Demolition contractors have to break out concrete floors, walls and furnace linings inside buildings, where dust, falling pieces and weak floors make it unsafe to stand beside the tool. They need a remote-controlled demolition machine that travels to the work under its own power and breaks with a hydraulic chisel while the operator stands well clear. The radio control box is bought separately.

The contractor runs the machines and pays for their repairs. Wearing joints must be renewable with workshop tools, and knocks must land on parts that are cheap to replace. The tool must work in any direction without winding back. It must also reach past rubble, or under a low ceiling, with the chisel held at the angle the job needs. The emergency stop must work even if the control processor has failed. Machines are hosed down, and they are lifted and lashed for transport.

The maker has a general fabrication and machining works with its own paint shop and test bay. Foundries, forges, plastics moulders, printers, and hydraulic and electrical suppliers are within reach.

| Target | Value |
|---|---|
| Volume | 200 a year |
| Mass without tool | 1.6 t class: 1,600 kg |
| Heaviest tool | 270 kg |
| Passes an opening | 1.2 m wide, 2.2 m high |
| Level reach, turning centre to tool tip | at least 4.0 m |
| Blow energy | at least 350 J |
| Travel speed | at least 1.8 km/h |
| Ramps | 25° |
| Supply | 400 V, three phases, 63 A, IEC 60309 |
| Motor power | 24 kW |
| Oil in steady breaking, air at 25 °C | at most 80 °C |
| Works cost | €60,000 with breaker |

---

**Standing up at full reach**

1. **Load case.** The worst case is the arm stretched level with a 270 kg tool: a 190 kg breaker and 80 kg more at its tip. I estimate the centre of mass about 770 mm from the slew axis.

2. **Outriggers.** A chassis using the whole 1.2 m opening would stand only 600 mm out to each side, so it would tip. Four folding legs put the feet's centres 970 to 1,000 mm out across, depending on the lift, and 800 mm along. Each has a 70 mm cylinder. With the tracks 77 mm off the ground it pushes 3,848 mm² × 18 MPa = 69 kN on a 91 mm lever, which gives 11.8 kN at the foot. Four feet lift 47 kN against about 20 kN of machine.

3. **Tracks.** Each 1,000 Nm drive pulls 1,000 / 0.172 m = 5.8 kN. A 25° ramp needs 20 kN × sin 25° = 8.5 kN of the 11.6 kN available. The idler recoils 30 mm against a spring preloaded to 12 kN, twice one track's pull.

**An arm that can choose its elbow**

4. **Three sections.** Two sections and a tilting tool give one upright pose for each tip position and chisel angle. A third section lets the operator move the elbow away from a ceiling or a rubble heap. The lengths are 820, 1,480 and 1,130 mm.

5. **Cylinder 2 stands on the frame.** About 525 kg acts 2.9 m from the arm's foot, or 15 kNm. If cylinder 2 stood on arm 1, cylinder 1 would carry all of that, but its 80/45 size pulls only 61.8 kN × 162 mm = 10 kNm there. From the frame, cylinder 2 takes about half, and cylinder 1 is left with about 8 kNm.

6. **What each axis needs and has**, at 18 MPa:

| Axis | Needs | Has |
|---|---|---|
| Arm 1, stretched | 8 kNm | 10 kNm |
| Arm 2, arm 1 fully back | 13 kNm | 90.5 kN × 168 mm = 15.2 kNm |
| Arm 3, straight | 395 kg × 9.81 m/s² × 1.65 m = 6.4 kNm | 69.3 kN × 166 mm = 11.5 kNm |
| Tool tilt | 2.4 kNm | 3.0 kNm at least (estimate) |
| Slew, on 5° of tilt | 1.4 kNm | 3.5 kNm |

   The tilt cylinder is the most slender. Its 36 mm rod, taken over the full 1,133 mm, buckles at 133 kN against 71.7 kN at the 23 MPa relief.

7. **Plate boxes.** The arms are welded from laser-cut S355, with folded S235 webs in arm 2. Cast arms would need a pattern for each section, and high-strength plate costs more per kilo, so the cost aim decides for S355. Arm 1's weakest section is at its cylinder pin: 9.4 kN × 500 mm / 61,000 mm³ = 77 MPa in bending, plus about 21 MPa of tension. Arm 2 is only about 100 mm deep near its middle, so an adjustable stay runs above it.

8. **Joints made to be renewed.** Pins of 42CrMo4, 50 and 40 mm, run in bronze bushes, greased or self-lubricating. Slit taper sleeves lock the arm pins in their plates, so the wear goes into the bushes.

**Turning without end**

9. **Ring and union.** A ball ring with 75 internal teeth and a rotary union with a slip ring allow endless slewing; hoses through the centre would have to be unwound. A 15-tooth pinion carries 700 Nm / 37.5 mm = 18.7 kN. That gives about 300 MPa at the tooth root, so it is hardened 42CrMo4. The most loaded ring bolt sees 4 × 16 kNm / (20 × 0.42 m) = 7.6 kN.

10. **Tail.** The counterweight swings at 748 mm radius, inside the folded legs at 768 mm.

**24 kW in a narrow body**

11. **Motor.** The bay between tower and cover posts is 286 mm wide. A ribbed frame-160 motor is about 315 mm across. A force-ventilated square motor of 260 mm leaves 13 mm a side to sway on its mounts.

12. **Oil.** A 48 cm³ pump at 1,450 rpm gives 69 l/min. At 18 MPa that is 20.7 kW, which fits 24 kW after losses; above that a regulator cuts the flow. A shroud spreads the fan's air over the cooler's 320 × 300 mm face.

13. **Stop.** The stop button and the radio stop act on a two-channel safety relay. Its contacts are the only feeds of the contactor coil, the starter's run command and the valves, so the processor can hold none of them on.

**How it is made**

- Frames, legs and breaker housing: laser-cut, folded and welded. Pivots are line-bored and slew-ring seats milled after welding, because welding moves them.
- Counterweight and bumpers: sand-cast ductile iron. They need thick, drafted shapes and take the knocks.
- Cylinders: S355 tubes and rods, turned; the rods' threads are rolled. Eight cylinders share three bores, and so three sets of caps, pistons and glands. The gap behind the larger glands' O-rings can reach 0.11 mm, and this oil holds up the stretched arm, so every gland has a PTFE back-up ring behind its O-ring.
- Noses and hood corners: pressed DC01, 3 mm.
- Vents: printed PA12, since 200 sets a year don't pay for four moulds.
- Bought: tracks, travel drives, slew ring and motor, union, motor, pump, valves, cooler, switchgear and a 400 J percussion cell.

**Hoses and cables**

- Hoses climb the back of arm 1, pass the elbow in a free bow and cross the knee on its pin's axis, where bending hardly changes their length.
- The breaker's two hoses hang in a spiral guard.
- The trailing cable's pull goes into an eye on a steel post, not into the connector.

**Order of assembly**

1. Weld, machine and paint the frames; press in the bushes.
2. Build the cylinders; torque the pistons to 650, 380 and 310 Nm on the 80, 70 and 63 mm bores.
3. Fit selector block, yokes, rollers, travel drives and tracks, then the legs.
4. Fit union and slew ring; lower and bolt the upper frame; fit the slew drive.
5. Pin on arm 1; fit cooler, valves and tank.
6. Pin on arm 2; slide in motor and pump; add arm 3, stay, hitch and cabinet.
7. Lay hoses and looms; fit counterweight, covers and breaker; fill, bleed and test.

In service the covers unscrew, the breaker comes off with six bolts, and the chisel's retainer bars are drifted out from the front.

**Check against the brief**

- 200 a year: not shown. The processes suit about four machines a week, but the hours of welding, machining and testing must be worked out against the works' capacity.
- Mass: missed. The design figure is 1,600 kg plus a 190 kg breaker, but the parts add up to an estimated 1,980 kg with the breaker, dry, and so to 1,790 kg without it. Of the 600 mm of reach to spare, arms 2 and 3 must give up what cylinder 3 and the tilt cylinder allow, which have hardly any closed length left to lose. At about 40 kg a metre even all of it would save only 24 kg. Will the buyer accept what excess is left?
- 270 kg tool: missed on stability. The axes carry it, but 770 mm against foot centres at 800 mm is a thin margin. A 5° tilt allows a centre of mass only 30 mm / tan 5° = 343 mm high, so it would tip. The feet must stand farther out lengthwise, which makes the chassis heavier; how far is to be worked out, and stability then tested.
- Opening: met, 1,080 mm wide and just under 2,000 mm high with the arm drawn in. It folds no lower there because cylinder 2 nears its dead centre.
- Reach: met, 551 + 1,480 + 1,130 + 1,452 = 4,613 mm.
- Blow energy: met, 400 J by the cell's rating.
- Speed: met, 195°/s × 1,080 mm a turn = 2.1 km/h.
- Ramp: pull is met. Underbody clearance is met as drawn, with 205 − (441 × sin 25° − 23 × cos 25°) = 39 mm left under the folded legs, and must be kept when the feet's beams move out; tipping is to be tested.
- Supply and power: met, 24 kW at about 45 A. The square motor's size must be confirmed with its supplier.
- Oil: to be tested. About 11 kW of heat over an estimated 0.24 kW/K adds 46 °C, which makes about 71 °C.
- Cost: not costed. Plain S355 plate, shared cylinder parts and unmoulded vents serve it, but a priced parts list must be held against the €60,000 before release.
- Hosing down: not shown. The cabinet has a lid gasket and sealed glands, and the slew gear's well drains; a hose test must prove them.
- Lifting and lashing: the two tower eyes are strong enough, at 20 kN / (2 × 50 mm × 15 mm) = 13 MPa against 355 MPa; a trial lift must show the balance. Four lashing eyes stand on the beams, and the loads on their welds are still to be calculated.

Weak spots, all still open:

- Full reversals at relief pressure bring the 80 mm pistons' threads near their fatigue limit. A break would drop the arm, so the rods' threads are rolled, and must still pass a pressure-cycling test.
- The grille slats fit tightly, with 0.1 mm at each end. They must be shortened to suit the tolerance of the welded cheeks.
- Two cables pass close to cut edges. Edge trim must cover these, since a chafed cable can give a shock.

The model below doesn't have the longer stance, the shorter arms, the shorter slats or the edge trim yet. Next:

1. Calculate stance, ramp clearance and arm lengths together.
2. Redraw the slats, and the cable runs with their edge trim, and cycle a cylinder.
3. Add up the new mass for the buyer.

Release waits for all three, the buyer's answer, the priced parts list, and the other open calculations and tests.

design.py (build123d, millimetres) builds the pieces and their assembly, and ends with product, the parts list, where each made piece names the folder of its shop programs. Part 1 of 6:

FILE: design.py
"""Remote-controlled demolition robot of the 1.6 t class: tracks, four outriggers, slewing body, three-part arm, hydraulic breaker."""
import math
from collections import defaultdict, namedtuple
from contextlib import contextmanager

from build123d import *

# Forward is +y and the slew axis is z. Side views are drawn in X (forward, or along the link) and Y (up), with Z across.

SIDES = {"left": -1, "right": 1}
SEAM = 2  # between covers
FIT_UP, ROOT_GAP = 0.2, 0.1  # play on a diameter, and at an edge, of pieces that are put together for welding
BEND_R = {2: 2, 3: 3, 4: 5, 5: 6, 6: 8, 8: 10}  # inside radius for each thickness
CLEAR = {3: 3.2, 4: 4.5, 5: 5.5, 6: 6.6, 8: 9, 10: 11, 12: 13.5, 16: 17.5}
PITCH = {4: 0.7, 5: 0.8, 6: 1, 8: 1.25, 10: 1.5, 12: 1.75, 16: 2, 20: 2.5, 24: 3, 33: 2}
FINE_PITCH = 1.5
TOOLING_D = 6.5  # holes by which wide plates are screwed down for boring

# Tracks
TRACK_X, TRACK_W, TRACK_PITCH, TRACK_LINKS = 425, 230, 72, 39
WHEEL_Y, WHEEL_Z, WHEEL_R, CARCASS_R = 432, 205, 161, 185
SPROCKET_TEETH, SPROCKET_T, SPROCKET_TIP_R, SPROCKET_BOLT_D = 15, 20, 179, 216
HUB_D, DRIVE_SPIGOT_D, DRIVE_BOLT_D, DRIVE_PLATE_T, DRIVE_PLATE_R = 190, 150, 175, 15, 128
GUSSET_T, GUSSET_L, GUSSET_W, GUSSET_TIP, GUSSET_R = 10, 215, 110, 20, 108  # one above and one below each travel motor, from the cross tube to beside its flange
DRIVE_BACK, DRIVE_PORTS, ADAPTER_L = 205, [(-26, 10), (26, 10), (0, 50)], 52  # two work ports and the leak port; their adapters reach into the tub
FRAME_HALF, FRAME_T, FRAME_TOP, FRAME_LOW, FRAME_REAR, FRAME_FRONT = 85, 8, 295, 125, -290, 360
ROLLER_R, ROLLER_WAIST_R, ROLLER_Y, ROLLER_HALF, IDLER_HALF = 60, 30, (-215, -65, 85, 235), 65.5, 54.5
WHEEL_SEAL_D, WHEEL_SEAL_W, WHEEL_FLANGE_D, WHEEL_FLANGE_T, WHEEL_SEAL_Z, OIL_PLUG_Z = 40, 7, 50, 10, 2.5, 22  # seals DIN 3760
ROLLER_Z = WHEEL_Z - WHEEL_R + ROLLER_R
FRAME_ROOF, YOKE_SIDE_PLAY, YOKE_PLAY, SHIM_T = FRAME_TOP - FRAME_T, 3, 1.5, 1  # on each side, for folded and welded faces; each axle is shimmed to the gap that it finds
YOKE_HALF, YOKE_TOP, YOKE_LOW, YOKE_TAIL, YOKE_REAR, YOKE_FRONT = FRAME_HALF - FRAME_T - YOKE_SIDE_PLAY, FRAME_ROOF - YOKE_PLAY, 176, 40, 200, 548
YOKE_RAIL_Y, YOKE_RAIL_H, YOKE_RAIL_T, RECOIL = (0, 180), 24, 12, 30
YOKE_RAIL_SCREWS = [(y, YOKE_LOW - YOKE_PLAY - YOKE_RAIL_H / 2) for y in (20, 90, 160)]
RAM_Z, RAM_L, BULKHEAD_T, GREASE_WINDOW_Y = 228, 425, 12, -212
SPRING_WIRE, SPRING_D, SPRING_FREE, SPRING_FITTED, SPRING_SEAT_T = 18, 90, 273, 240, 14  # 8 coils, 360 N/mm: it gives at 12 kN, twice the track's pull
TRACK_PLATE_AT, TRACK_PLATE_SIZE = (50, 228), (420, 62)
TRACK_PLATE_SCREWS = [(-195, 0), (195, 0)]

# Chassis
TUB_HALF, TUB_LOW, TUB_TOP, TUB_T, CHASSIS_TOP = 200, 140, 411, 6, 417
CROSS_TUBE_Y, CROSS_TUBE_Z, CROSS_TUBE = (-165, 165), 230, (120, 100, 6, 12)  # width, height, wall, radius
CROSS_TUBE_L, CROSS_TUBE_REAR = 2 * (TRACK_X - FRAME_HALF), CROSS_TUBE_Y[0] - CROSS_TUBE[0] / 2
TUB_RIB_Y, HOSE_HOLE_D, HOSE_HOLE_Z, TRAVEL_HOLE_D, TRAVEL_HOSES_AT = 200, 70, 345, 100, (-WHEEL_Y, WHEEL_Z + 25)
TUB_HATCH_Y, TUB_HATCH, TUB_HATCH_RIM = -480, (280, 220), 30  # over the travel motors' fittings; it lies free with the body slewed across
TUB_HATCH_SCREWS = [(x, y) for x in (-156, 0, 156) for y in (-126, 0, 126) if x or y]
BELLY_SCREWS = [(x, y) for x in (-118, 118) for y in (-135, 0, 135)]
SELECTOR_Z, SELECTOR_H, SELECTOR_SCREWS = 320, 70, [(0, -70), (0, 70)]  # on the tub's left wall, over the service opening

# Outriggers, alike at the four corners, as the machine needs them to slew all round
BEAM_Y, BEAM_GAP, BEAM_T, BEAM_END_R = 800, 86, 8, 42  # set out until the tail swings clear of the folded legs
TUB_END, FOOT_HALF, FOOT_LUG_T = BEAM_Y - BEAM_GAP / 2 - BEAM_T, 100, 15
LEG_HINGE, LEG_ANCHOR, FOOT_PIN = (430, 270), (390, 410), (1000, 80)
LEG_L, LEG_HALF, LEG_T, LEG_RANGE = math.dist(LEG_HINGE, FOOT_PIN), 73, 6, (-8, 110)  # from the tracks 77 off the ground, to folded
LEG_FORK, LEG_RING_L, LOCK_PIN_D, LOCK_PIN_AT = 61, 15, 6, [(22.5, 0)]  # half width between a leg's rings; spring pins ISO 8752
LEG_BUTTONS, LEG_RIB = [(290, 140), (495, -30)], ((80, -35), (265, 40))
BEAM_LOW = LEG_HINGE[1] - BEAM_END_R  # beams and tub stay above a slope of 30 degrees and a step of 190
TUB_FLOOR_END, TUB_RAMP = 500, ((470, TUB_LOW + TUB_T), (TUB_END, BEAM_LOW + 8))
LASHING_X, LASHING_Z, LASHING_D, LASHING_T = 190, 325, 36, 15
LEG_BACK, LEG_BELLY = ((325, 158), (575, 86)), ((60, -60), (515, -60))
GUARD_TOP, GUARD_END, GUARD_STUDS = 76, 400, (160, 270)

# Slew ring, pinion and rotary union
SEAT_TOP, DECK_LOW, DECK_TOP = 437, 491, 506
SEAT_RIM, DECK_RECESS, RECESS_BORE, PILOT_PLAY = 5, 2, 450, 0.1  # both rings lie in recesses that are milled after welding
SEAT_D, SEAT_BORE, RING_D, RACE_D, INNER_BOLT_D, OUTER_BOLT_D, RING_BOLTS = 504, 384, 550, 468, 420, 520, 20
SEAT_TOOLING_D = (SEAT_D + RACE_D) / 2
MODULE, RING_TEETH, PINION_TEETH, PINION_W, PINION_Z, PINION_BORE, BACKLASH = 5, 75, 15, 42, 439, 32, 0.3
KEY_W, KEY_TO = 10, 19.3  # DIN 6885 for a 32 mm shaft
PINION_Y = MODULE * (RING_TEETH - PINION_TEETH) / 2
SLEW_MOTOR_SCREWS = [(x, y) for x in (-58, 58) for y in (-58, 58)]
CORE_BOLT_D, UNION_HOLE_D, UNION_DRIVER = 92, 106, (0, -88)
ACCESS_THREAD, ACCESS_ANGLE, WELL_DRAIN = 26, -75, (24, 8)  # a plugged hole over the inner ring's bolts; two channels at the floor of the gear's well lead out over the tub's sides

# Body
BODY_HALF, BODY_TOP, BODY_REAR, BODY_FRONT, SLOT_HALF, SLOT_REAR = 400, 1050, -675, 485, 135, -400
SHOULDER_Z, TOP_HALF, WAIST_Z, SILL_Z, CHINE_Z, SKIRT_HALF, SKIRT_T = 995, 335, 750, 620, 545, 403, 6
REAR_SEAM, FRONT_SEAM, FRONT_SEAM_LOW, SKIRT_FRONT = -480, 45, 158, 168
CORNER_X, CORNER_Y, REAR_BEVEL = 85, 80, 55
COVER_T, COVER_R, HOOD_R = 3, 27, 12
SKIRT_RISE = ((-283, SILL_Z), (-370, WAIST_Z))
NOSE_PROFILE = ((BODY_FRONT, SILL_Z + SEAM), (BODY_FRONT, 770), (390, SHOULDER_Z), (320, BODY_TOP))
CHEEK = Plane((BODY_HALF, 195, WAIST_Z), x_dir=(-17, 100, 0), z_dir=(100, 17, 5))
VENTS = {"upper": ([(20, 42), (255, 42), (172, 228), (-42, 228)], 32, 5), "lower": ([(80, -120), (252, -120), (252, -25), (95, -25)], 22, 2)}  # corners, their radius, slats
VENT_SCREWS = {"upper": [(60, 51), (195, 51), (135, 219), (10, 219)], "lower": [(170, -111), (170, -34)]}
VENT_RIM, VENT_T = 18, 10
LAMP_AT, LAMP_SIZE, LAMP_SCREWS = (235, 695), (110, 60), [(-66, 0), (66, 0)]
GRILLE_HALF, GRILLE_FRONT, WINDOW_HALF, WINDOW_LOW, WINDOW_TOP, SLATS = 187, -578, 175, 636, 918, 6
BADGE_Z, BADGE_SCREWS = 954, [(-92, 0), (92, 0)]
POST_Y, POST_T, RAIL_TOP, POST_SCREW, POST_SCREW_Z, POST_SCREW_X = (-460, 50), 8, 700, 38, 955, 290
RAIL_SCREWS, STRIP_SCREWS, NOSE_SCREW = [(-285, 680), (115, 682)], [(-170, 641), (30, 641)], (175, 675)
HATCH_SCREWS, GRILLE_SCREWS = [(-150, -540), (150, -540)], [(-150, -594), (150, -594)]
HOOD_SCREW_Z, HOOD_SLOT, HOOD_SLOT_AT, RADIO_PLATE = 842, (40, 10), (-540, 930), (190, 150)
HOOD_STUDS, STOP_BUTTON_AT, RADIO_Y, RADIO_SCREWS, CABLE_POST_AT = [(255, 915), (255, 780)], (-540, 850), -485, [(-35, 0), (35, 0)], (300, -539)
WEIGHT_BOLTS, BUMPER_BOLTS = [(x, -600) for x in (-240, -80, 80, 240)], [(350, 200), (300, 432), (165, 436)]
WEIGHT_DRAFT, BEACON_Z, BEACON_SCREWS, SKIRT_RIB = 5, 585, [(-85, 0), (85, 0)], ((-375, 578), (-440, 668))
SILL_RIB = (-273, 601), (-373, 601)
SIDE_POCKET, REAR_POCKET, POCKET_D, POCKET_MOUTH, POCKET_DEPTH = (-517, 660), (255, 680), 25, 40, 22
BUTTON_D, BUTTON_H, RIB_W, RIB_T = 30, 5, 12, 5  # wear buttons and ribs
POST_D, POST_H, POST_EYE_D, POST_EYE_Z, POST_TURN = 45, 90, 28, 47, 55
MAST_D, MAST_BORE, POST_SPIGOT_L, POST_PLAY, POST_LOCK_Z = 60, 40, 90, 0.5, -50  # the post stands in a mast that is welded to deck, cooler frame and hood bridge
INLET_OUT, INLET_Y, INLET_Z, INLET_SCREWS = 65, -472, 630, [(x, y) for x in (-42.5, 42.5) for y in (-38.5, 38.5)]  # IEC 60309 panel inlet, 63 A
INLET_GUARD_HALF, INLET_GUARD_OUT, INLET_GUARD_L = 70, 134, 80
LEAD_D, LEAD_X, CLIP_Z, ROOF_GLAND_Y, ROOF_GLAND_Z = 22, 256, 14, 215, 24  # the mains lead on the roof

# Power unit and electrics
# The body's width leaves no room for a ribbed frame 160. The motor has that frame's laminations, 240 across, in a ducted housing of shaft height 132 through which its own blower drives the air
MOTOR_X, MOTOR_FACE, MOTOR_L, MOTOR_BODY_L, MOTOR_HALF, MOTOR_CORNER, BLOWER_D, BELL_L = 246, -155, 565, 410, 130, 62, 200, 165
ROTOR_D, ROTOR_L, MOTOR_SHAFT_L, TERMINAL_TOP = 150, 290, 110, 190
MOTOR_FEET, MOTOR_FOOT_X, MOTOR_FOOT_Y = 132, 108, (MOTOR_FACE + 89, MOTOR_FACE + 89 + 203)  # feet IEC 60072 132L: H 132, A 216, C 89, B 203
MOTOR_RAIL_X, MOTOR_RAIL_T, MOUNT_Y, MOUNT_H = 61, 10, (-260, 235), 30
MOTOR_Z = DECK_TOP + MOUNT_H + MOTOR_RAIL_T + MOTOR_FEET
FLANGE_BOLT_D, PUMP_PILOT_D, PUMP_BOLTS = 215, 101.6, [(-73, 0), (73, 0)]  # IEC 60072 face FT215; SAE B two-bolt
TANK_X, TANK_Y, TANK_Z, TANK_T, TANK_TOP_T = (-372, -126), (-365, 230), (570, 978), 3, 6
TANK_FEET, SUCTION_AT = [(x, y) for x in (-310, -215) for y in (-320, 200)], (-275, 610)
SUCTION_D, SUCTION_THREAD, SUCTION_L, TUNNEL_D, DRAIN_AT, LEAK_PORTS = 60, 42, 20, 80, (-262, -320), [(-330, 930), (-240, 930)]
TOWER_HOLE_D, TOWER_HOLES = 120, [(-135, 655), (60, 690), (260, 635)]
FILTER_AT, FILTER_SCREWS, BREATHER_AT, OIL_SENSOR_AT = (-240, -270), [(0, -55), (0, 55)], (-215, -60), (-230, -150)
TANK_BAFFLE_X, TANK_BAFFLE_END, TANK_BAFFLE_TOP, TANK_END_IN, FILL_AT, SIGHT_AT = -185, 60, 940, 5, (-290, 950), (-160, 915)
CLEANOUT_AT, CLEANOUT, CLEANOUT_RIM, CLEANOUT_T = (-252, 100), (140, 160), 24, 5
CLEANOUT_SCREWS = [(x, y) for x in (-82, 82) for y in (-86, 0, 86)]
VALVE_AT, VALVE_SCREWS, VALVE_SECTIONS, VALVE_PITCH = (-255, -468), [(x, y) for x in (-50, 50) for y in (-40, 40)], 9, 40
COOLER_Y, COOLER_Z, COOLER_FRAME_T = -575, 785, 6
CORE_FACE, SHROUD_L, FAN_PLATE_T, FAN_D = (320, 300), 20, 5, 280  # the shroud spreads the fan's air over the whole finned face
FAN_OUT = COOLER_FRAME_T + SHROUD_L + FAN_PLATE_T
COOLER_SCREWS, FAN_SCREWS = [(x, z) for x in (-180, 180) for z in (-140, 140)], [(x, z) for x in (-112, 112) for z in (-112, 112)]
CABINET_AT, CABINET_SIZE, CABINET_T, SHELF_Y, SHELF_TOP = (252, -205, 852), (224, 396, 160), 2, (-360, -40), 837
SHELF_T, GASKET_T, GASKET_SQUEEZED, EARTH_STUD, FRAME_EARTH_X, CABLE_LUG_T = 6, 2, 1.6, (0, 25), 129, 1.5
CABINET_MOUNTS = [(x, y - CABINET_AT[1]) for y in SHELF_Y for x in (-86, 86)]
LID_SCREWS, GLANDS = [(x, y) for x in (-101, 101) for y in (-175, 0, 175)], [(-55, 60), (40, 60)]
SWITCHGEAR = {"Soft starter": ((156, 55, 150), -132), "Contactor": ((122, 55, 120), -76), "Circuit breaker": ((132, 55, 136), -20), "Power supply": ((140, 50, 127), 35),
              "Safety relay": ((125, 22.5, 115), 73)}  # size, place
SWITCH_HIGH, SWITCH_SHAFT, SWITCH_SHAFT_END, SWITCH_WINDOW_D, LOOM_D, LOOM_CIRCLE = 84, 6, 43, 76, 6, 15
SWITCH_AT = (CABINET_AT[1] + SWITCHGEAR["Circuit breaker"][1], CABINET_AT[2] + CABINET_T + SWITCH_HIGH)
BOARD_SIZE, BOARD_T, BOARD_Y, BOARD_HOLES = (150, 100), 1.6, 136, [(x, y) for x in (-69, 0, 69) for y in (-44, 44)]
PLUGS = {**{name: (x, 27) for name, x in (("WARNING", -60), ("LAMPS", -46), ("FAN", -32), ("SUPPLY", -18), ("VALVE STOP", 10), ("VALVES", 24), ("MOTOR STOP", 38), ("CONTACTORS", 52))}, "SELECTOR": (36, -1), "STARTER": (-28, -26),
         **{name: (x, -38) for name, x in (("RADIO", -60), ("VALVE BUS", -41), ("STOP CHAIN", -14), ("THERMISTOR", 9), ("PRESSURE", 22), ("OIL", 48))}}

# Arm: lengths, angles from forward as it stands, and ranges from there
ARM_FOOT, RAM_1_ANCHOR, RAM_2_ANCHOR, TOWER_T = (172, 792), (-488, 568), (380, 730), 15
LIFT_EYE, LIFT_EYE_D, LIFT_EYE_R = (250, 990), 40, 45  # in both towers, over the centre of mass with the arm drawn in
ARM_1_L, ARM_2_L, ARM_3_L = 820, 1480, 1130
ARM_1_ANGLE, ARM_2_ANGLE, ARM_3_ANGLE = 112.5, 29, -12
ARM_1_RANGE, ARM_2_RANGE, ARM_3_RANGE, TILT_RANGE = (-50, 30), (-19, 56), (-70, 50), (-40, 120)
FORK, FORK_T, BOX, BOX_T, LUG, LUG_T, WEB_T = 88, 10, 75, 10, 43, 15, 8  # half widths inside arm 2, arms 1 and 3, and lugs; plates of arm 2, arm 1, lugs and webs
ARM_1_R, RAM_1_PIN = 72, (320, 0)
RAM_2_PIN, RAM_3_ANCHOR = (290, -200), (573, -235)
ARM_2_BACK, ARM_2_BELLY = ((100, 58), (950, 10), (1290, 30)), ((175, -124), (900, -70), (1200, -86))
STAY_FOOT, STAY_KNUCKLE, STAY_HEAD, STAY_D, STAY_WALL, STAY_BAND_D, LOWER_STAY_L = (150, 135), (950, 180), (1428, 136), 70, 3, 78, 362
HOSE_GUIDES, KNEE_GUIDE, ARM_2_BUTTON = (305, 560), (1210, -19), (1290, -68)
RAM_3_PIN, RAM_4_ANCHOR, ROCKER_PIVOT, ARM_3_BUTTON = (222, -150), (80, 124), (990, 5), (925, -68)
ARM_3_T, BAFFLES = 8, {"Rear baffle": 185, "Middle baffle": 400, "Front baffle": 625}  # over the lugs of arm 2
ARM_3_BACK, ARM_3_BELLY = ((0, 48), (1070, 48)), ((340, -158), (1070, -66))
HOSE_CLAMPS, CLAMP_PITCH, CLAMP_H, CLAMP_PAD_T = [((490, 22), -35), ((640, -80), -45)], 33, 36, 12  # place and heading of the twin clamps, DIN 3015-3, on the right of arm 3
HOSE_LOOP, SPIRAL_TURNS, SPIRAL_HALF = [(725, -290, 40), (660, -470, 0), (712, -603, 0), (830, -640, 0), (932, -582, 0), (965, -460, 0), (910, -280, 0)], 40, (14, 26)  # the breaker's two hoses hang below arm 3 in one spiral guard
ROCKER_L, PUSH_LINK_L, PUSH_LINK_T, HITCH_T, HITCH_PIN, HITCH_DROP, HITCH_PLATE_T = 280, 250, 42, 20, (170, 20), 85, 15

# Pivots: pin diameter -> bush diameter, length and flange diameter; boss diameter
BUSH, BUSH_FLANGE, BUSH_TIGHT, RUNNING = {30: (36, 30, 46), 40: (46, 38, 60), 50: (58, 45, 72)}, 2, 0.08, 0.08
NIPPLE_THREAD = 6  # DIN 71412, between the two bushes
BOSS_D, RING_L, SLEEVE_L, SLEEVE_FLANGE = {30: 60, 40: 70, 50: 85}, 20, 13, 6
DRAW = 0.8  # left under a sleeve's flange, so that its bolt draws it up the taper
PIN_SPANS = {"Main pin": (50, FORK + RING_L + DRAW), "Long pin": (40, FORK + RING_L + DRAW), "Middle pin": (40, BOX + RING_L + DRAW), "Short pin": (40, LUG + LUG_T + DRAW),
             "Foot pin": (40, LEG_FORK + RING_L + DRAW)}  # diameter, half span
EYES = {"Wide eye": (40, FORK), "Middle eye": (40, BOX), "Narrow eye": (40, LUG)}  # pin, half gap
BASE_EYES = {"Wide base eye": (40, FORK), "Narrow base eye": (40, LUG), "Leg base eye": (30, BEAM_GAP / 2)}
EYE_D, EYE_FLAT, SADDLE_Z = 76, 32, 26
POINT_D, POINT_L, POINT_ANGLE = 10, 2, 40  # a rod is pointed, and its pip stands in the eye's flat: the groove is welded full, from the pip to the rod's diameter

# The stay is two turnbuckles, hinged to each other on the knuckle's pin: each tube is turned until its pins go in, 6 either way, and is then locked
STAY_THREAD, STAY_THREAD_L, STAY_SHANK_D, STAY_PLUG_L, STAY_NUT_D, STAY_NUT_T, STAY_SPARE = 42, 56, 45, 32, 62, 12, 6
SHOULDER_AT, FORK_SHANK, KNUCKLE_W, HOOK_HOLE_D = 52, (44, 100), 42, 8  # from the pin to an eye's thread, and to both ends of the fork's plain shank
STAY_END_L = STAY_SPARE + STAY_NUT_T + STAY_PLUG_L

# Cylinders: bore -> rod and barrel diameters
BORES = {80: (45, 95), 70: (40, 82), 63: (36, 75)}
CAP_L, CAP_SPIGOT, PISTON_L, PISTON_NOSE, ROD_TAIL, ROD_SPIGOT_L = 26, 4, 48, 18, 46, 10
Tail = namedtuple("Tail", "thread neck_d relief_l relief_angle relief_r spigot_d spigot_r nose_d flats")  # a rod's threaded end, and the piston's nose round it
LARGE_TAIL = Tail(thread=33, neck_d=30, relief_l=5, relief_angle=30, relief_r=1, spigot_d=34, spigot_r=0.5, nose_d=56, flats=46)  # M33x2, relief DIN 76-B
SMALL_TAIL = Tail(thread=26, neck_d=23.6, relief_l=3, relief_angle=90, relief_r=0, spigot_d=28, spigot_r=0, nose_d=40, flats=36)  # M26x1.5
TAILS = {80: LARGE_TAIL, 70: SMALL_TAIL, 63: SMALL_TAIL}
GLAND_NOSE, GLAND_PILOT, GLAND_THREAD_L, GLAND_FLANGE, SEAL_W, SEAL_DEPTH = 10, 18, 18, 10, 6, 4
LEAD_IN, LEAD_IN_L, PISTON_FLATS_L = 1.15, 4, 14  # a cone of 16 degrees, wider than the seals; flats for the torque wrench
GLAND_IN = GLAND_NOSE + GLAND_PILOT + GLAND_THREAD_L
BARREL_Z, PORT_THREAD, PORT_SEAT_D, PORT_SINK, PORT_H = SADDLE_Z + CAP_L, 14, 22, 2, 14  # ports ISO 9974 M14x1.5
WELD_LAND, WELD_BEVEL, BASE_PORT_Z = 0.5, 4, 20  # barrel and cap form a V of 60 degrees or more through the whole wall, welded onto the cap's spigot as its backing

# Breaker: its axis ahead of the tilt pin; sections as width, depth, height from its top
BREAKER_AHEAD, BREAKER_CAP, BREAKER_CAP_T, BREAKER_TIP, SHELL_T = 240, (320, 300, 45), 20, -1340, 6
SHELLS = {"upper": ((284, 236, -20), (250, 190, -590)), "lower": ((238, 178, -600), (216, 160, -935))}
BREAKER_BOLTS, LOCK_WASHER_T = [(x, y) for x in (-134, 134) for y in (-80, 0, 80)], 3.4
BOLT_NOTCH = (24, 16)  # behind the collar the shell's edge is cut back under each bolt, whose hole is tapped after welding
BREAKER_WINDOW, BREAKER_WINDOW_Z, BREAKER_BUTTONS = (100, 290), -275, [(265, 0), (325, 0), (425, 0)]
CELL, BUFFER_T, BUFFER_FREE, NOSE_BUSH_D, NOSE_BUSH_END = (150, 130), 30, 33, 85, -1090
CHISEL_D, CHISEL_HEAD, CHISEL_COLLAR, CHISEL_LIFT, CHISEL_FLAT = 65, -587, 45, 40, 25  # a collar of the full diameter stands above its two flats
RETAINER_T, RETAINER_H, RETAINER_SPARE = 16, 32, 6  # two oval bars; the flats are so much longer than the stroke needs, so the feed never bears on them
RETAINER_AT = (CHISEL_FLAT + RETAINER_T / 2, CHISEL_HEAD - CHISEL_COLLAR - RETAINER_H / 2)
LINER_T, LINER_LIP, LINER_PLAY, GUIDE_Z, GUIDE_T = 6, 5, 0.4, -90, 10
BREAKER_LID_T, BREAKER_LID_SCREWS, LOCATING_D = 12, [(0, -88), (0, 88)], 18.3  # the heads of the lid's screws locate the tool in the hitch

TOP_SIDE = Plane((0, 0, 0), x_dir=(0, 0, 1), z_dir=(0, 1, 0))  # the side of a round piece that carries its ports or its nipple
UP = (Align.CENTER, Align.CENTER, Align.MIN)
Lug = namedtuple("Lug", "x y r")  # a round end about a pin; hollow if r is negative
Ram = namedtuple("Ram", "bore shut stroke")


# ---------------------------------------------------------------- Geometry of the linkages

def heading(a, b):
    return math.degrees(math.atan2(b[1] - a[1], b[0] - a[0]))


def on_link(origin, angle, point):
    c, s = math.cos(math.radians(angle)), math.sin(math.radians(angle))
    return origin[0] + point[0] * c - point[1] * s, origin[1] + point[0] * s + point[1] * c


def height_on(a, b, x):
    return a[1] + (b[1] - a[1]) * (x - a[0]) / (b[0] - a[0])


def bolt_circle(d, count, start=0.5):
    return [on_link((0, 0), 360 * (k + start) / count, (d / 2, 0)) for k in range(count)]


def shifted(points, by):
    return [(x + by[0], y + by[1]) for x, y in points]


def link_pin(tilt):
    """The pin that rocker, push link and rod share, on arm 3."""
    hitch = on_link((ARM_3_L, 0), tilt - ARM_3_ANGLE, HITCH_PIN)
    d = math.dist(ROCKER_PIVOT, hitch)
    opening = math.degrees(math.acos((ROCKER_L ** 2 + d ** 2 - PUSH_LINK_L ** 2) / (2 * ROCKER_L * d)))
    return on_link(ROCKER_PIVOT, heading(ROCKER_PIVOT, hitch) + opening, (ROCKER_L, 0))


def ram_between(bore, anchor, ends):
    lengths = sorted(math.dist(anchor, end) for end in ends)
    return Ram(bore, math.floor(lengths[0]), math.ceil(lengths[1]) - math.floor(lengths[0]))


ELBOW = on_link(ARM_FOOT, ARM_1_ANGLE, (ARM_1_L, 0))
KNEE = on_link(ELBOW, ARM_2_ANGLE, (ARM_2_L, 0))
WRIST = on_link(KNEE, ARM_3_ANGLE, (ARM_3_L, 0))
LEG_ANGLE = heading(LEG_HINGE, FOOT_PIN)
RAMS = {
    "First": ram_between(80, RAM_1_ANCHOR, [on_link(ARM_FOOT, ARM_1_ANGLE + a, RAM_1_PIN) for a in ARM_1_RANGE]),
    "Second": ram_between(80, RAM_2_ANCHOR, [on_link(ELBOW, ARM_2_ANGLE + a, RAM_2_PIN) for a in ARM_2_RANGE]),
    "Third": ram_between(70, RAM_3_ANCHOR, [on_link((ARM_2_L, 0), ARM_3_ANGLE - ARM_2_ANGLE + a, RAM_3_PIN) for a in ARM_3_RANGE]),
    "Tilt": ram_between(63, RAM_4_ANCHOR, [link_pin(a) for a in TILT_RANGE]),
    "Leg": ram_between(70, LEG_ANCHOR, [on_link(LEG_HINGE, LEG_ANGLE + a, (LEG_L, 0)) for a in LEG_RANGE]),
}
UPPER_STAY_L = round(math.dist(STAY_KNUCKLE, STAY_HEAD)) - SHOULDER_AT - FORK_SHANK[1] - 2 * STAY_END_L
STAY_ROD_L = round(math.dist(STAY_KNUCKLE, STAY_FOOT)) - SHOULDER_AT - LOWER_STAY_L - 2 * STAY_END_L - EYE_FLAT


# ---------------------------------------------------------------- Sketches and features

def outline(*corners):
    """A face through corners (x, y), rounded corners (x, y, radius) and, anticlockwise, round Lugs."""
    spans, edges = [], []
    for a, b in zip(corners, corners[1:] + corners[:1]):
        ra, rb = (c.r if isinstance(c, Lug) else 0 for c in (a, b))
        normal = heading(a, b) - math.degrees(math.acos((ra - rb) / math.dist(a[:2], b[:2])))
        spans.append([Vector(on_link(a, normal, (ra, 0))), Vector(on_link(b, normal, (rb, 0)))])
    ways = [(end - start).normalized() for start, end in spans]
    for k, corner in enumerate(corners):
        if len(corner) == 3 and not isinstance(corner, Lug):
            back = corner[2] * math.tan(math.radians(ways[k - 1].get_angle(ways[k])) / 2)
            spans[k - 1][1] -= ways[k - 1] * back
            spans[k][0] += ways[k] * back
    for k, (start, end) in enumerate(spans):
        if (start - spans[k - 1][1]).length > 1e-6:
            edges.append(Edge.make_tangent_arc(spans[k - 1][1], ways[k - 1], start))
        edges.append(Edge.make_line(start, end))
    face = Face(Wire(edges))
    return face if face.normal_at().Z > 0 else -face


def beside(path, t):
    """The path that runs t to the left of this one."""
    ways = [heading(a, b) for a, b in zip(path, path[1:])]
    turns = [0, *((b - a + 180) % 360 - 180 for a, b in zip(ways, ways[1:])), 0]
    return [on_link(p, way, (-t * math.tan(math.radians(turn / 2)), t)) for p, way, turn in zip(path, ways[:1] + ways, turns)], turns


def folded(path, t):
    """Section of a folded sheet that lies to the left of the path; a corner may name its own inside radius."""
    inner, turns = beside(path, t)
    radii = [p[2] if len(p) == 3 else BEND_R[t] for p in path]
    near = [(*p[:2], r + t * (turn > 0)) if turn else p for p, r, turn in zip(path, radii, turns)]
    far = [(*p, r + t * (turn < 0)) if turn else p for p, r, turn in zip(inner, radii, turns)]
    return outline(*near, *far[::-1])


def inset(corners, by):
    return beside([corners[-1], *corners, corners[0]], by)[0][1:-1]


def rounded(corners, r):
    return outline(*[(*c, r) for c in corners])


def panel(x0, x1, y0, y1, r=0):
    return rounded([(x0, y0), (x1, y0), (x1, y1), (x0, y1)], r)


def pad(w, h, r=0, at=(0, 0)):
    return panel(at[0] - w / 2, at[0] + w / 2, at[1] - h / 2, at[1] + h / 2, r)


def half_section(*corners):
    """Radius and height of a turned piece."""
    return Plane.XZ * outline(*corners)


def ring_section(d, bore, z0, z1, c=0.5):
    a, b = bore / 2, d / 2
    inside = [(a + c, z1), (a, z1 - c), (a, z0 + c), (a + c, z0)] if bore else [(0, z1), (0, z0)]
    return half_section((b - c, z0), (b, z0 + c), (b, z1 - c), (b - c, z1), *inside)


def drum(d, z0, z1, points=((0, 0),), plane=Plane.XY, mode=Mode.ADD):
    extrude([plane.location * Pos(*p, min(z0, z1)) * Face(Wire.make_circle(d / 2)) for p in points], abs(z1 - z0), mode=mode)


def holes(d, z0, z1, points=((0, 0),), plane=Plane.XY):
    drum(d, z0, z1, points, plane, Mode.SUBTRACT)


def slab(sketch, z0, z1, plane=Plane.XY, mode=Mode.ADD):
    extrude(plane.offset(min(z0, z1)) * sketch, abs(z1 - z0), mode=mode)


def window(sketch, z0, z1, plane=Plane.XY):
    slab(sketch, z0, z1, plane, Mode.SUBTRACT)


def trim(sketch, plane=Plane.XY):
    slab(sketch, -2000, 2000, plane, Mode.INTERSECT)


def hexagon(across):
    return outline(*bolt_circle(across / math.cos(math.pi / 6), 6, 0))


def within(facets, by=0):
    block = Solid.make_box(4000, 4000, 4000, Plane((-2000, -2000, -2000)))
    for facet in facets:
        block = block.split(facet.offset(-by), Keep.BOTTOM)
    return block


def gear_sketch(teeth, tip_r, root_r, backlash):
    """Involute teeth of 20 degrees, the first on +X."""
    pitch_r = MODULE * teeth / 2
    base_r = pitch_r * math.cos(math.radians(20))
    roll = lambda r: math.tan(a := math.acos(min(base_r / r, 1))) - a
    half = lambda r: math.degrees((math.pi * MODULE / 2 - backlash) / (2 * pitch_r) + roll(pitch_r) - roll(r))
    low, edges = max(base_r, root_r), []
    for k in range(teeth):
        at = lambda r, side, tooth=k: on_link((0, 0), 360 * tooth / teeth + side * half(r), (r, 0))
        for side in (-1, 1):
            edges.append(Edge.make_spline([Vector(at(low + (tip_r - low) * (i / 5) ** 1.5, side)) for i in range(6)]))
            if low > root_r:
                edges.append(Edge.make_line(at(root_r, side), at(low, side)))
        edges += [Edge.make_three_point_arc(at(tip_r, -1), at(tip_r, 0), at(tip_r, 1)), Edge.make_three_point_arc(at(root_r, 1), at(root_r, 0, k + 0.5), at(root_r, -1, k + 1))]
    face = Face(Wire.combine(edges)[0])
    return face if face.normal_at().Z > 0 else -face


def left_hand(piece):
    with BuildPart() as left:
        mirror(piece, Plane.YZ)
    return left.part


def flat_piece(sketch, t, *drilled):
    """A flat piece with rows of holes, each (diameter, places)."""
    with BuildPart() as piece:
        extrude(sketch, t)
        for d, points in drilled:
            holes(d, 0, t, points)
    return piece.part


def bored_ring(d, bore, z0, z1, c=0.5):
    with BuildPart() as ring:
        revolve(ring_section(d, bore, z0, z1, c), Axis.Z)
    return ring.part


def greased(ring, z=0):
    with BuildPart() as boss:
        add(ring)
        holes(NIPPLE_THREAD, 0, 50, [(z, 0)], TOP_SIDE)
    return boss.part


def tapped_post(d, length, thread, depth):
    with BuildPart() as post:
        revolve(ring_section(d, 0, 0, length), Axis.Z)
        holes(thread, length - depth, length)
    return post.part


# ---------------------------------------------------------------- Screws

SCREW_HEADS = {  # across, height, key
    "ISO4762": {3: (5.5, 3, 2.5), 4: (7, 4, 3), 6: (10, 6, 5), 8: (13, 8, 6), 10: (16, 10, 8), 12: (18, 12, 10)},
    "ISO7380": {4: (7.6, 2.2, 2.5), 5: (9.5, 2.75, 3), 6: (10.5, 3.3, 4), 8: (14, 4.4, 5)},
    "ISO4017": {10: (16, 6.4, 0), 12: (18, 7.5, 0), 16: (24, 10, 0)},
}
SCREW_NAMES = {"Cap screw": "ISO4762", "Button screw": "ISO7380", "Bolt": "ISO4017"}


def make_screw(standard, d, length):
    across, high, key = SCREW_HEADS[standard][d]
    with BuildPart() as screw:
        if standard == "ISO4017":
            extrude(hexagon(across), high)
        else:
            revolve(half_section((0, 0), (across / 2, 0), (across / 2, high, high * (0.85 if standard == "ISO7380" else 0.1)), (0, high)), Axis.Z)
            window(hexagon(key), high * 0.45, high)
        drum(d, -length, 0)
    return screw.part


BLIND_NUTS = {4: (5.4, 6.4), 5: (6.4, 8)}  # hole in the sheet, body


def blind_nut(d):
    with BuildPart() as nut:
        drum(BLIND_NUTS[d][0], -1.4, 0)
        drum(BLIND_NUTS[d][1], 0, 9.8)
        holes(d, -1.4, 8.2)
    return nut.part


def make_blind_nut_m4():
    return blind_nut(4)


def make_blind_nut_m5():
    return blind_nut(5)


def make_lock_nut():
    return flat_piece(hexagon(10), 7, (6, [(0, 0)]))


def make_grease_nipple():
    with BuildPart() as nipple:
        extrude(hexagon(7), 3)
        revolve(half_section((0, -5), (3, -5), (3, 3), (2.3, 5), (3.2, 7), (2, 10), (0, 10)), Axis.Z)
    return nipple.part


def make_oil_plug():
    with BuildPart() as plug:
        extrude(hexagon(10), 3.5)
        drum(NIPPLE_THREAD, -8, 0)
    return plug.part


def make_wear_button():
    return flat_piece(Face(Wire.make_circle(BUTTON_D / 2)), BUTTON_H)


def wear_rib(ends):
    return flat_piece(outline(Lug(0, 0, RIB_W / 2), Lug(math.dist(*ends), 0, RIB_W / 2)), RIB_T)


def grommet(d, t):
    r = d / 2
    with BuildPart() as ring:
        revolve(half_section((r - 3, -3, 2), (r + 5, -3), (r + 5, 0), (r, 0), (r, t), (r + 5, t), (r + 5, t + 3), (r - 3, t + 3, 2)), Axis.Z)
    return ring.part


def make_tub_grommet():
    return grommet(HOSE_HOLE_D, TUB_T)


def make_drive_grommet():
    return grommet(TRAVEL_HOLE_D, TUB_T)


def make_union_grommet():
    return grommet(UNION_HOLE_D, DECK_TOP - DECK_LOW)


def make_post_grommet():
    return grommet(POST_EYE_D, POST_D)


def make_beam_grommet():
    return grommet(HOSE_HOLE_D, BEAM_T)


def make_suction_grommet():
    return grommet(HOSE_HOLE_D, TOWER_T)


def make_tower_grommet():
    return grommet(TOWER_HOLE_D, TOWER_T)


# ---------------------------------------------------------------- Tracks

def track_place(links):
    """A place on the track's inner face, so many links on from under the sprocket, with Y outward."""
    arc, run = SPROCKET_TEETH / 2, (TRACK_LINKS - SPROCKET_TEETH) / 2
    half, along = divmod(links, arc + run)
    turn = 180 - 180 * min(along / arc, 1)
    return Rot(0, 0, 180 * half) * Pos(-WHEEL_Y + max(along - arc, 0) * TRACK_PITCH, 0) * Rot(0, 0, turn) * Pos(0, WHEEL_R)


def make_track():
    back, tread = CARCASS_R - WHEEL_R, WHEEL_Z - WHEEL_R
    lug, guide = outline((-26, back - 4), (26, back - 4), (19, tread), (-19, tread)), outline((-9, -22), (9, -22), (15, 2), (-15, 2))
    with BuildPart() as track:
        with BuildSketch():
            SlotCenterToCenter(2 * WHEEL_Y, 2 * CARCASS_R)
            SlotCenterToCenter(2 * WHEEL_Y, 2 * WHEEL_R, mode=Mode.SUBTRACT)
        extrude(amount=TRACK_W / 2, both=True)
        extrude([track_place(k + stagger) * Pos(0, 0, z) * lug for k in range(TRACK_LINKS) for stagger, z in ((0, 6), (0.5, -TRACK_W / 2))], TRACK_W / 2 - 6)
        extrude([track_place(k + 0.5) * Pos(0, 0, z) * guide for k in range(TRACK_LINKS) for z in (-36, 16)], 20)
        extrude([track_place(k) * panel(-19, 19, -3, 20) for k in range(TRACK_LINKS)], 12, both=True, mode=Mode.SUBTRACT)
        trim(outline(Lug(-WHEEL_Y, 0, WHEEL_Z), Lug(WHEEL_Y, 0, WHEEL_Z)))
    return track.part


def make_sprocket():
    root = math.sqrt(WHEEL_R ** 2 - 17 ** 2)
    with BuildPart() as sprocket:
        with BuildSketch():
            Circle(WHEEL_R)
            with PolarLocations(0, SPROCKET_TEETH, -90):
                add(outline((root - 4, -18), (SPROCKET_TIP_R, -9, 5), (SPROCKET_TIP_R, 9, 5), (root - 4, 18)))
        extrude(amount=SPROCKET_T)
        holes(HUB_D + 0.4, 0, SPROCKET_T)
        holes(CLEAR[10], 0, SPROCKET_T, bolt_circle(SPROCKET_BOLT_D, 9))
    return sprocket.part


def make_travel_motor():
    with BuildPart() as motor:
        revolve(ring_section(140, 0, -DRIVE_BACK, -FRAME_HALF, 8), Axis.Z)
        drum(DRIVE_SPIGOT_D - 0.4, -FRAME_HALF - DRIVE_PLATE_T, -FRAME_HALF)
        drum(200, -FRAME_HALF, -65)
        drum(100, -65, 0)
        holes(10, -FRAME_HALF, -67, bolt_circle(DRIVE_BOLT_D, 8))
        holes(PORT_THREAD, -DRIVE_BACK, 14 - DRIVE_BACK, DRIVE_PORTS)
    return motor.part


def make_travel_hub():
    r, face = HUB_D / 2, -SPROCKET_T / 2
    with BuildPart() as hub:
        revolve(half_section((50.05, -64.8), (r, -64.8), (r, -30), (120, -30), (120, face), (r, face), (r, 80, 5), (r - 10, 80), (r - 13, 76), (0, 76), (0, 0.2), (50.05, 0.2)), Axis.Z)
        slab(hexagon(22), 76, 84)
        holes(10, -30, face, bolt_circle(SPROCKET_BOLT_D, 9))
    return hub.part


def make_roller():
    half = [(BUSH[30][0] / 2, ROLLER_HALF - 1), (BUSH[30][0] / 2 + 1, ROLLER_HALF), (28, ROLLER_HALF), (28, 61), (ROLLER_R - 2, 61), (ROLLER_R, 59), (ROLLER_R, 39), (ROLLER_WAIST_R, 39)]
    with BuildPart() as roller:
        revolve(half_section(*half, *[(r, -z) for r, z in half[::-1]]), Axis.Z)
    return greased(roller.part, OIL_PLUG_Z)


def make_idler():
    with BuildPart() as idler:
        drum(2 * WHEEL_R, 0, SPROCKET_T)
        holes(BOSS_D[30] + FIT_UP, 0, SPROCKET_T)
        holes(78, 0, SPROCKET_T, bolt_circle(198, 6))
    return idler.part


def make_idler_hub():
    return greased(bored_ring(BOSS_D[30], BUSH[30][0], -IDLER_HALF, IDLER_HALF), OIL_PLUG_Z)

def make_wheel_bush():
    d, length, _ = BUSH[30]
    a, b, seat = (30 + BUSH_TIGHT) / 2, (d + BUSH_TIGHT) / 2, WHEEL_SEAL_D / 2
    with BuildPart() as sleeve:  # its flange holds the seal and takes the side thrust
        revolve(half_section((a, -length), (b - 0.5, -length), (b, 1.5 - length), (b, 0), (WHEEL_FLANGE_D / 2, 0), (WHEEL_FLANGE_D / 2, WHEEL_FLANGE_T),
                             (seat + 0.4, WHEEL_FLANGE_T), (seat, WHEEL_FLANGE_T - 1), (seat, WHEEL_SEAL_Z), (a, WHEEL_SEAL_Z)), Axis.Z)
    return sleeve.part


def make_wheel_seal():
    r = WHEEL_SEAL_D / 2
    with BuildPart() as seal:
        revolve(half_section((16, 0), (r - 0.6, 0), (r, 0.6), (r, WHEEL_SEAL_W), (16, WHEEL_SEAL_W), (14.3, 4.5), (14.3, 2)), Axis.Z)
    return seal.part


def axle(half, d=30 - RUNNING):
    with BuildPart() as shaft:
        revolve(ring_section(d, 0, -half, half, (d - 28) / 2), Axis.Z)
        for end in (-1, 1):
            holes(12, end * (half - 24), end * half)
    return shaft.part


def make_roller_axle():
    return axle(FRAME_HALF - FRAME_T - SHIM_T)


def make_idler_axle():
    return axle(YOKE_HALF - FRAME_T - SHIM_T)


def make_axle_shim():
    return flat_piece(Face(Wire.make_circle(WHEEL_FLANGE_D / 2)), SHIM_T, (13, [(0, 0)]))  # it is the thrust face of the wheel's bush too


def saddle(half, top, low, t):
    """Section of a channel that is open downward."""
    return folded([(half, low), (half, top), (-half, top), (-half, low)], t)


def track_frame_side(top):
    lobes = [c for y in ROLLER_Y for c in ((y - 48, FRAME_LOW, 10), Lug(y, ROLLER_Z, 26), (y + 48, FRAME_LOW, 10))]
    return outline((FRAME_REAR, FRAME_LOW), *lobes, (FRAME_FRONT, FRAME_LOW + 20), (FRAME_FRONT, top), (FRAME_REAR, top))


def make_track_frame_wall():
    with BuildPart() as wall:
        extrude(track_frame_side(FRAME_ROOF), FRAME_T)
        holes(CLEAR[8], 0, FRAME_T, YOKE_RAIL_SCREWS)
        holes(CLEAR[12], 0, FRAME_T, [(y, ROLLER_Z) for y in ROLLER_Y])
    return wall.part


def make_track_frame_right():
    with BuildPart() as frame:
        slab(folded([(FRAME_HALF, 0), (FRAME_HALF, FRAME_TOP), (-FRAME_HALF, FRAME_TOP)], FRAME_T), -FRAME_FRONT, -FRAME_REAR, Plane.XZ)
        trim(track_frame_side(FRAME_TOP + 1), Plane.YZ)
        window(panel(-20, 20, 280 - RECOIL, 400, 8), FRAME_ROOF, FRAME_TOP)
        window(panel(-20, 200, -330, SPROCKET_TIP_R + 2 - WHEEL_Y, 8), 0, FRAME_TOP)  # the outer wall ends short, to let the sprocket pass
        holes(CLEAR[12], -FRAME_HALF, FRAME_HALF, [(y, ROLLER_Z) for y in ROLLER_Y], Plane.YZ)
        holes(6, 0, FRAME_HALF, shifted(TRACK_PLATE_SCREWS, TRACK_PLATE_AT), Plane.YZ)
        holes(CLEAR[8], 0, FRAME_HALF, YOKE_RAIL_SCREWS, Plane.YZ)
        window(pad(34, 52, 10, (GREASE_WINDOW_Y, 215)), 0, FRAME_HALF, Plane.YZ)  # for the grease gun
    return frame.part


def make_track_frame_left():
    return left_hand(make_track_frame_right())


def make_idler_yoke():
    with BuildPart() as yoke:
        slab(saddle(YOKE_HALF, YOKE_TOP, 0, FRAME_T), -YOKE_FRONT, -YOKE_TAIL, Plane.XZ)
        trim(outline((YOKE_TAIL, YOKE_LOW), (330, YOKE_LOW, 20), (355, 150, 20), (YOKE_FRONT, 150, 35), (YOKE_FRONT, FRAME_TOP), (YOKE_TAIL, FRAME_TOP)), Plane.YZ)
        window(panel(-20, 20, 262, 600, 8), YOKE_TOP - FRAME_T, YOKE_TOP)
        window(panel(-40, 40, 515, 600, 8), YOKE_TOP - FRAME_T, YOKE_TOP)
        holes(CLEAR[12], -YOKE_HALF, YOKE_HALF, [(WHEEL_Y, WHEEL_Z)], Plane.YZ)
    return yoke.part


def make_yoke_rail():
    top = YOKE_LOW - YOKE_PLAY
    return flat_piece(panel(*YOKE_RAIL_Y, top - YOKE_RAIL_H, top, 4), YOKE_RAIL_T, (8, YOKE_RAIL_SCREWS))


def bulkhead(half, top):
    r = BEND_R[FRAME_T]
    return flat_piece(outline((-half, YOKE_LOW), (half, YOKE_LOW), (half, top, r), (-half, top, r)), BULKHEAD_T, (CLEAR[12], [(0, RAM_Z)]))


def make_frame_bulkhead():
    return bulkhead(FRAME_HALF - FRAME_T - ROOT_GAP, FRAME_ROOF - ROOT_GAP)


def make_yoke_bulkhead():
    return bulkhead(YOKE_HALF - FRAME_T - ROOT_GAP, YOKE_TOP - FRAME_T - ROOT_GAP)


TIE_HEAD = (120, 140)  # the tie rod's head keeps the spring loaded, and ends the recoil


def make_tensioner():
    seat = SPRING_SEAT_T + SPRING_FITTED
    with BuildPart() as ram:
        revolve(ring_section(70, 0, RAM_L - 115, RAM_L, 3), Axis.Z)
        drum(45, seat, RAM_L - 115)
        drum(SPRING_D + 6, seat, seat + SPRING_SEAT_T)
        drum(24, TIE_HEAD[0], seat)
        drum(36, *TIE_HEAD)
        drum(13, 0, 60, [(0, YOKE_REAR - GREASE_WINDOW_Y)], Plane.YZ)  # grease valve
        holes(12, RAM_L - 24, RAM_L)
    return ram.part


def make_tensioner_plunger():
    with BuildPart() as plunger:
        drum(SPRING_D + 6, 0, SPRING_SEAT_T)
        drum(50, 0, TIE_HEAD[1] + 10)
        holes(36.2, TIE_HEAD[0] - RECOIL, TIE_HEAD[1])
        holes(24.2, TIE_HEAD[1], TIE_HEAD[1] + 10)
        holes(12, 0, 24)
    return plunger.part


def make_recoil_spring():
    return flat_piece(Face(Wire.make_circle(SPRING_D / 2)), SPRING_FITTED, (SPRING_D - 2 * SPRING_WIRE, [(0, 0)]))


def make_track_side_plate():
    return flat_piece(pad(*TRACK_PLATE_SIZE, 6), COVER_T, (CLEAR[6], TRACK_PLATE_SCREWS))


def make_drive_plate():
    front = WHEEL_Y + CROSS_TUBE_REAR
    return flat_piece(outline(Lug(0, 0, DRIVE_PLATE_R), (front, -62, 8), (front, 72, 8)), DRIVE_PLATE_T, (DRIVE_SPIGOT_D, [(0, 0)]), (CLEAR[10], bolt_circle(DRIVE_BOLT_D, 8)))


def make_drive_gusset():
    return flat_piece(outline((0, 0), (GUSSET_L, 0), (GUSSET_L, GUSSET_TIP, 8), (20, GUSSET_W, 8), (0, GUSSET_W)), GUSSET_T)


def make_port_adapter():
    with BuildPart() as adapter:
        extrude(hexagon(19), ADAPTER_L - 12)
        drum(16, ADAPTER_L - 12, ADAPTER_L)
        drum(PORT_THREAD, -11, 0)
        holes(8, -11, ADAPTER_L)
    return adapter.part


# ---------------------------------------------------------------- Chassis

def make_chassis_tub():
    with BuildPart() as tub:
        slab(folded([(-TUB_HALF, TUB_TOP), (-TUB_HALF, TUB_LOW), (TUB_HALF, TUB_LOW), (TUB_HALF, TUB_TOP)], TUB_T), -TUB_END, TUB_END, Plane.XZ)
        trim(outline(*both_sides([(TUB_FLOOR_END, 0), (TUB_FLOOR_END, TUB_LOW + 15), (TUB_END, BEAM_LOW), (TUB_END, CHASSIS_TOP)])), Plane.YZ)
        holes(CLEAR[8], -TUB_HALF, 0, [(y, SELECTOR_Z) for _, y in SELECTOR_SCREWS], Plane.YZ)
        window(pad(200, 240, 30), TUB_LOW, TUB_LOW + TUB_T)  # service opening
        holes(6, TUB_LOW, TUB_LOW + TUB_T, BELLY_SCREWS)
        holes(TRAVEL_HOLE_D, -TUB_HALF, TUB_HALF, [TRAVEL_HOSES_AT], Plane.YZ)
        for y in CROSS_TUBE_Y:
            window(pad(CROSS_TUBE[0] + FIT_UP, CROSS_TUBE[1] + FIT_UP, CROSS_TUBE[3], (y, CROSS_TUBE_Z)), -TUB_HALF, TUB_HALF, Plane.YZ)
    return tub.part


def make_tub_ramp():
    half, length = TUB_HALF - TUB_T - ROOT_GAP, math.dist(*TUB_RAMP)
    flat = half - BEND_R[TUB_T]
    return flat_piece(outline((0, -flat), (26, -half), (length, -half), (length, half), (26, half), (0, flat)), TUB_T)


def make_tub_rib():
    half = TUB_HALF - TUB_T - ROOT_GAP
    return flat_piece(panel(-half, half, CROSS_TUBE_Z + CROSS_TUBE[1] / 2, TUB_TOP), TUB_T, (HOSE_HOLE_D, [(0, HOSE_HOLE_Z)]))  # under the slew ring


def make_chassis_top():
    t = CHASSIS_TOP - TUB_TOP
    with BuildPart() as top:
        with BuildSketch():
            Rectangle(2 * TUB_HALF + 20, 2 * TUB_END)
            Circle(SEAT_D / 2 + 10)
        extrude(amount=t)
        holes(62, 0, t)
        holes(CLEAR[8], 0, t, bolt_circle(CORE_BOLT_D, 4))
        window(pad(*TUB_HATCH, 40, (0, TUB_HATCH_Y)), 0, t)
        holes(6, 0, t, shifted(TUB_HATCH_SCREWS, (0, TUB_HATCH_Y)))
    return top.part


def ring_seat_blank():
    return flat_piece(Face(Wire.make_circle(SEAT_D / 2)), SEAT_TOP + SEAT_RIM - CHASSIS_TOP, (SEAT_BORE, [(0, 0)]), (12, bolt_circle(INNER_BOLT_D, RING_BOLTS)), (TOOLING_D, bolt_circle(SEAT_TOOLING_D, 8)))


def make_ring_seat():
    t = SEAT_TOP - CHASSIS_TOP
    with BuildPart() as seat:
        add(ring_seat_blank())
        holes(RACE_D + PILOT_PLAY, t, t + SEAT_RIM)
        window(pad(SEAT_D + 2, WELL_DRAIN[0]), 0, WELL_DRAIN[1])
    return seat.part


def make_cross_tube():
    w, h, wall, r = CROSS_TUBE
    with BuildPart() as tube:
        extrude(pad(w, h, r), CROSS_TUBE_L)
        window(pad(w - 2 * wall, h - 2 * wall, r - wall), 0, CROSS_TUBE_L)
    return tube.part


def make_belly_plate():
    return flat_piece(pad(264, 304, 20), TUB_T, (CLEAR[6], BELLY_SCREWS))


def make_tub_hatch():
    return flat_piece(pad(*[size + 2 * TUB_HATCH_RIM for size in TUB_HATCH], 14), TUB_T, (CLEAR[6], TUB_HATCH_SCREWS))


def make_selector_block():
    with BuildPart() as block:
        extrude(pad(110, 190, 4), SELECTOR_H)
        drum(36, SELECTOR_H, SELECTOR_H + 50, [(x, y) for x in (-28, 28) for y in (-65, 65)])
        holes(8, 0, 18, SELECTOR_SCREWS)
    return block.part


# ---------------------------------------------------------------- Outriggers

def make_beam_plate():
    pins = both_sides([LEG_HINGE, LEG_ANCHOR])
    return flat_piece(outline(*[Lug(*pin, BEAM_END_R) for pin in pins]), BEAM_T, (BOSS_D[30] + FIT_UP, pins), (HOSE_HOLE_D, [(0, HOSE_HOLE_Z)]))


def make_lashing_eye():
    return flat_piece(outline((0, 88), (0, -88), Lug(LASHING_D, 0, LASHING_D)), LASHING_T, (LASHING_D, [(LASHING_D, 0)]))


def make_beam_cap():
    return flat_piece(pad(560, BEAM_GAP), TUB_T)


def make_leg_boss():
    half = bushed_half(LEG_FORK)
    return greased(bored_ring(BOSS_D[30], BUSH[30][0], -half, half))


def make_leg_side():
    (u0, v0), (u1, v1) = LEG_BACK
    shape = outline(Lug(0, 0, 42), (50, -64, 30), (LEG_L - 70, -64, 30), Lug(LEG_L, 0, 47), (u1 + 25, v1 + 6, 30), (u0 - 25, v0 + 20, 30), (60, 70, 60))
    return flat_piece(shape, LEG_T, (BOSS_D[30] + FIT_UP, [(0, 0)]), (BOSS_D[40] + FIT_UP, [(LEG_L, 0)]))


def make_leg_ring():
    with BuildPart() as ring:
        revolve(ring_section(BOSS_D[30], 30, 0, LEG_RING_L), Axis.Z)
        holes(LOCK_PIN_D, 0, LEG_RING_L, LOCK_PIN_AT)
    return ring.part


def make_leg_rib():
    return wear_rib(LEG_RIB)


def web(ends, half, t=WEB_T):
    """A flat plate between two side plates."""
    return flat_piece(panel(0, math.dist(*ends), -half, half), t)


def make_leg_back():
    return web(LEG_BACK, LEG_HALF - LEG_T, 6)


def make_leg_belly():
    return web(LEG_BELLY, LEG_HALF - LEG_T, 6)


def make_leg_guard():
    with BuildPart() as guard:
        slab(saddle(50, GUARD_TOP, -25, COVER_T), 50, GUARD_END)
        trim(outline((GUARD_TOP + 1, 50), (25, 50), (-25, 110), (-25, GUARD_END), (GUARD_TOP + 1, GUARD_END)), Plane.YZ)
        holes(CLEAR[8], -GUARD_TOP, 0, [(0, z) for z in GUARD_STUDS], Plane.XZ)
    return guard.part


def make_guard_stud():
    return tapped_post(PORT_SEAT_D - FIT_UP, GUARD_TOP - COVER_T - BORES[RAMS["Leg"].bore][1] / 2 + PORT_SINK, 8, 14)


def make_foot_plate():
    low = -FOOT_PIN[1]
    with BuildPart() as foot:
        slab(folded([(-112, low + 16), (-76, low), (76, low), (112, low + 16)], 8), -FOOT_HALF, FOOT_HALF)
    return foot.part


def make_foot_lug():
    low = 8 - FOOT_PIN[1]
    return flat_piece(outline((-45, low), (45, low), Lug(0, 0, 37)), FOOT_LUG_T, (40.3, [(0, 0)]))


def clevis_pin(half):
    r = 15 - RUNNING / 2
    with BuildPart() as pin:  # groove for a DIN 471 circlip
        revolve(half_section((0, half + 5), (28, half + 5), (29, half + 4), (29, half), (r, half), (r, -half - 0.2), (14.3, -half - 0.2), (14.3, -half - 1.8),
                             (r, -half - 1.8), (r, -half - 4.5), (r - 1, -half - 5.5), (0, -half - 5.5)), Axis.Z)
        holes(LOCK_PIN_D, half, half + 5, LOCK_PIN_AT)
    return pin.part


def make_leg_pin():
    return clevis_pin(LEG_FORK + LEG_RING_L)


def make_beam_pin():
    return clevis_pin(BEAM_GAP / 2 + LEG_RING_L)


def make_lock_pin():
    return bored_ring(LOCK_PIN_D, 3.6, 0, 18, 0.4)


def make_circlip():
    with BuildPart() as clip:
        drum(38, 0, 1.5)
        holes(28.6, 0, 1.5)
        window(panel(-2, 2, 0, 20), 0, 1.5)
    return clip.part


# ---------------------------------------------------------------- Slew

def make_slew_inner_ring():
    pitch_r = MODULE * RING_TEETH / 2
    with BuildPart() as ring:
        revolve(half_section((0, 0), (RACE_D / 2 - 1, 0), (RACE_D / 2, 1), (RACE_D / 2, 20), (RACE_D / 2 + 8, 28), (RACE_D / 2, 36), (RACE_D / 2, 46), (0, 46)), Axis.Z)
        window(Rot(0, 0, 90) * gear_sketch(RING_TEETH, pitch_r + 1.25 * MODULE, pitch_r - 0.7 * MODULE, -BACKLASH), 0, 46)
        holes(CLEAR[12], 0, 46, bolt_circle(INNER_BOLT_D, RING_BOLTS))
        holes(20, 33, 46, bolt_circle(INNER_BOLT_D, RING_BOLTS))
    return ring.part


def make_slew_outer_ring():
    r, top = RACE_D / 2 + 0.1, DECK_LOW + DECK_RECESS - SEAT_TOP
    with BuildPart() as ring:
        revolve(half_section((r, 10), (RING_D / 2, 10), (RING_D / 2, top - 0.5), (RING_D / 2 - 0.5, top), (r, top), (r, 36), (r + 8, 28), (r, 20)), Axis.Z)
        holes(12, top - 26, top, bolt_circle(OUTER_BOLT_D, RING_BOLTS))
        drum(9, RING_D / 2 - 2, RING_D / 2 + 12, [(-14, 28), (14, 28)], Plane.XZ)  # grease nipples
    return ring.part
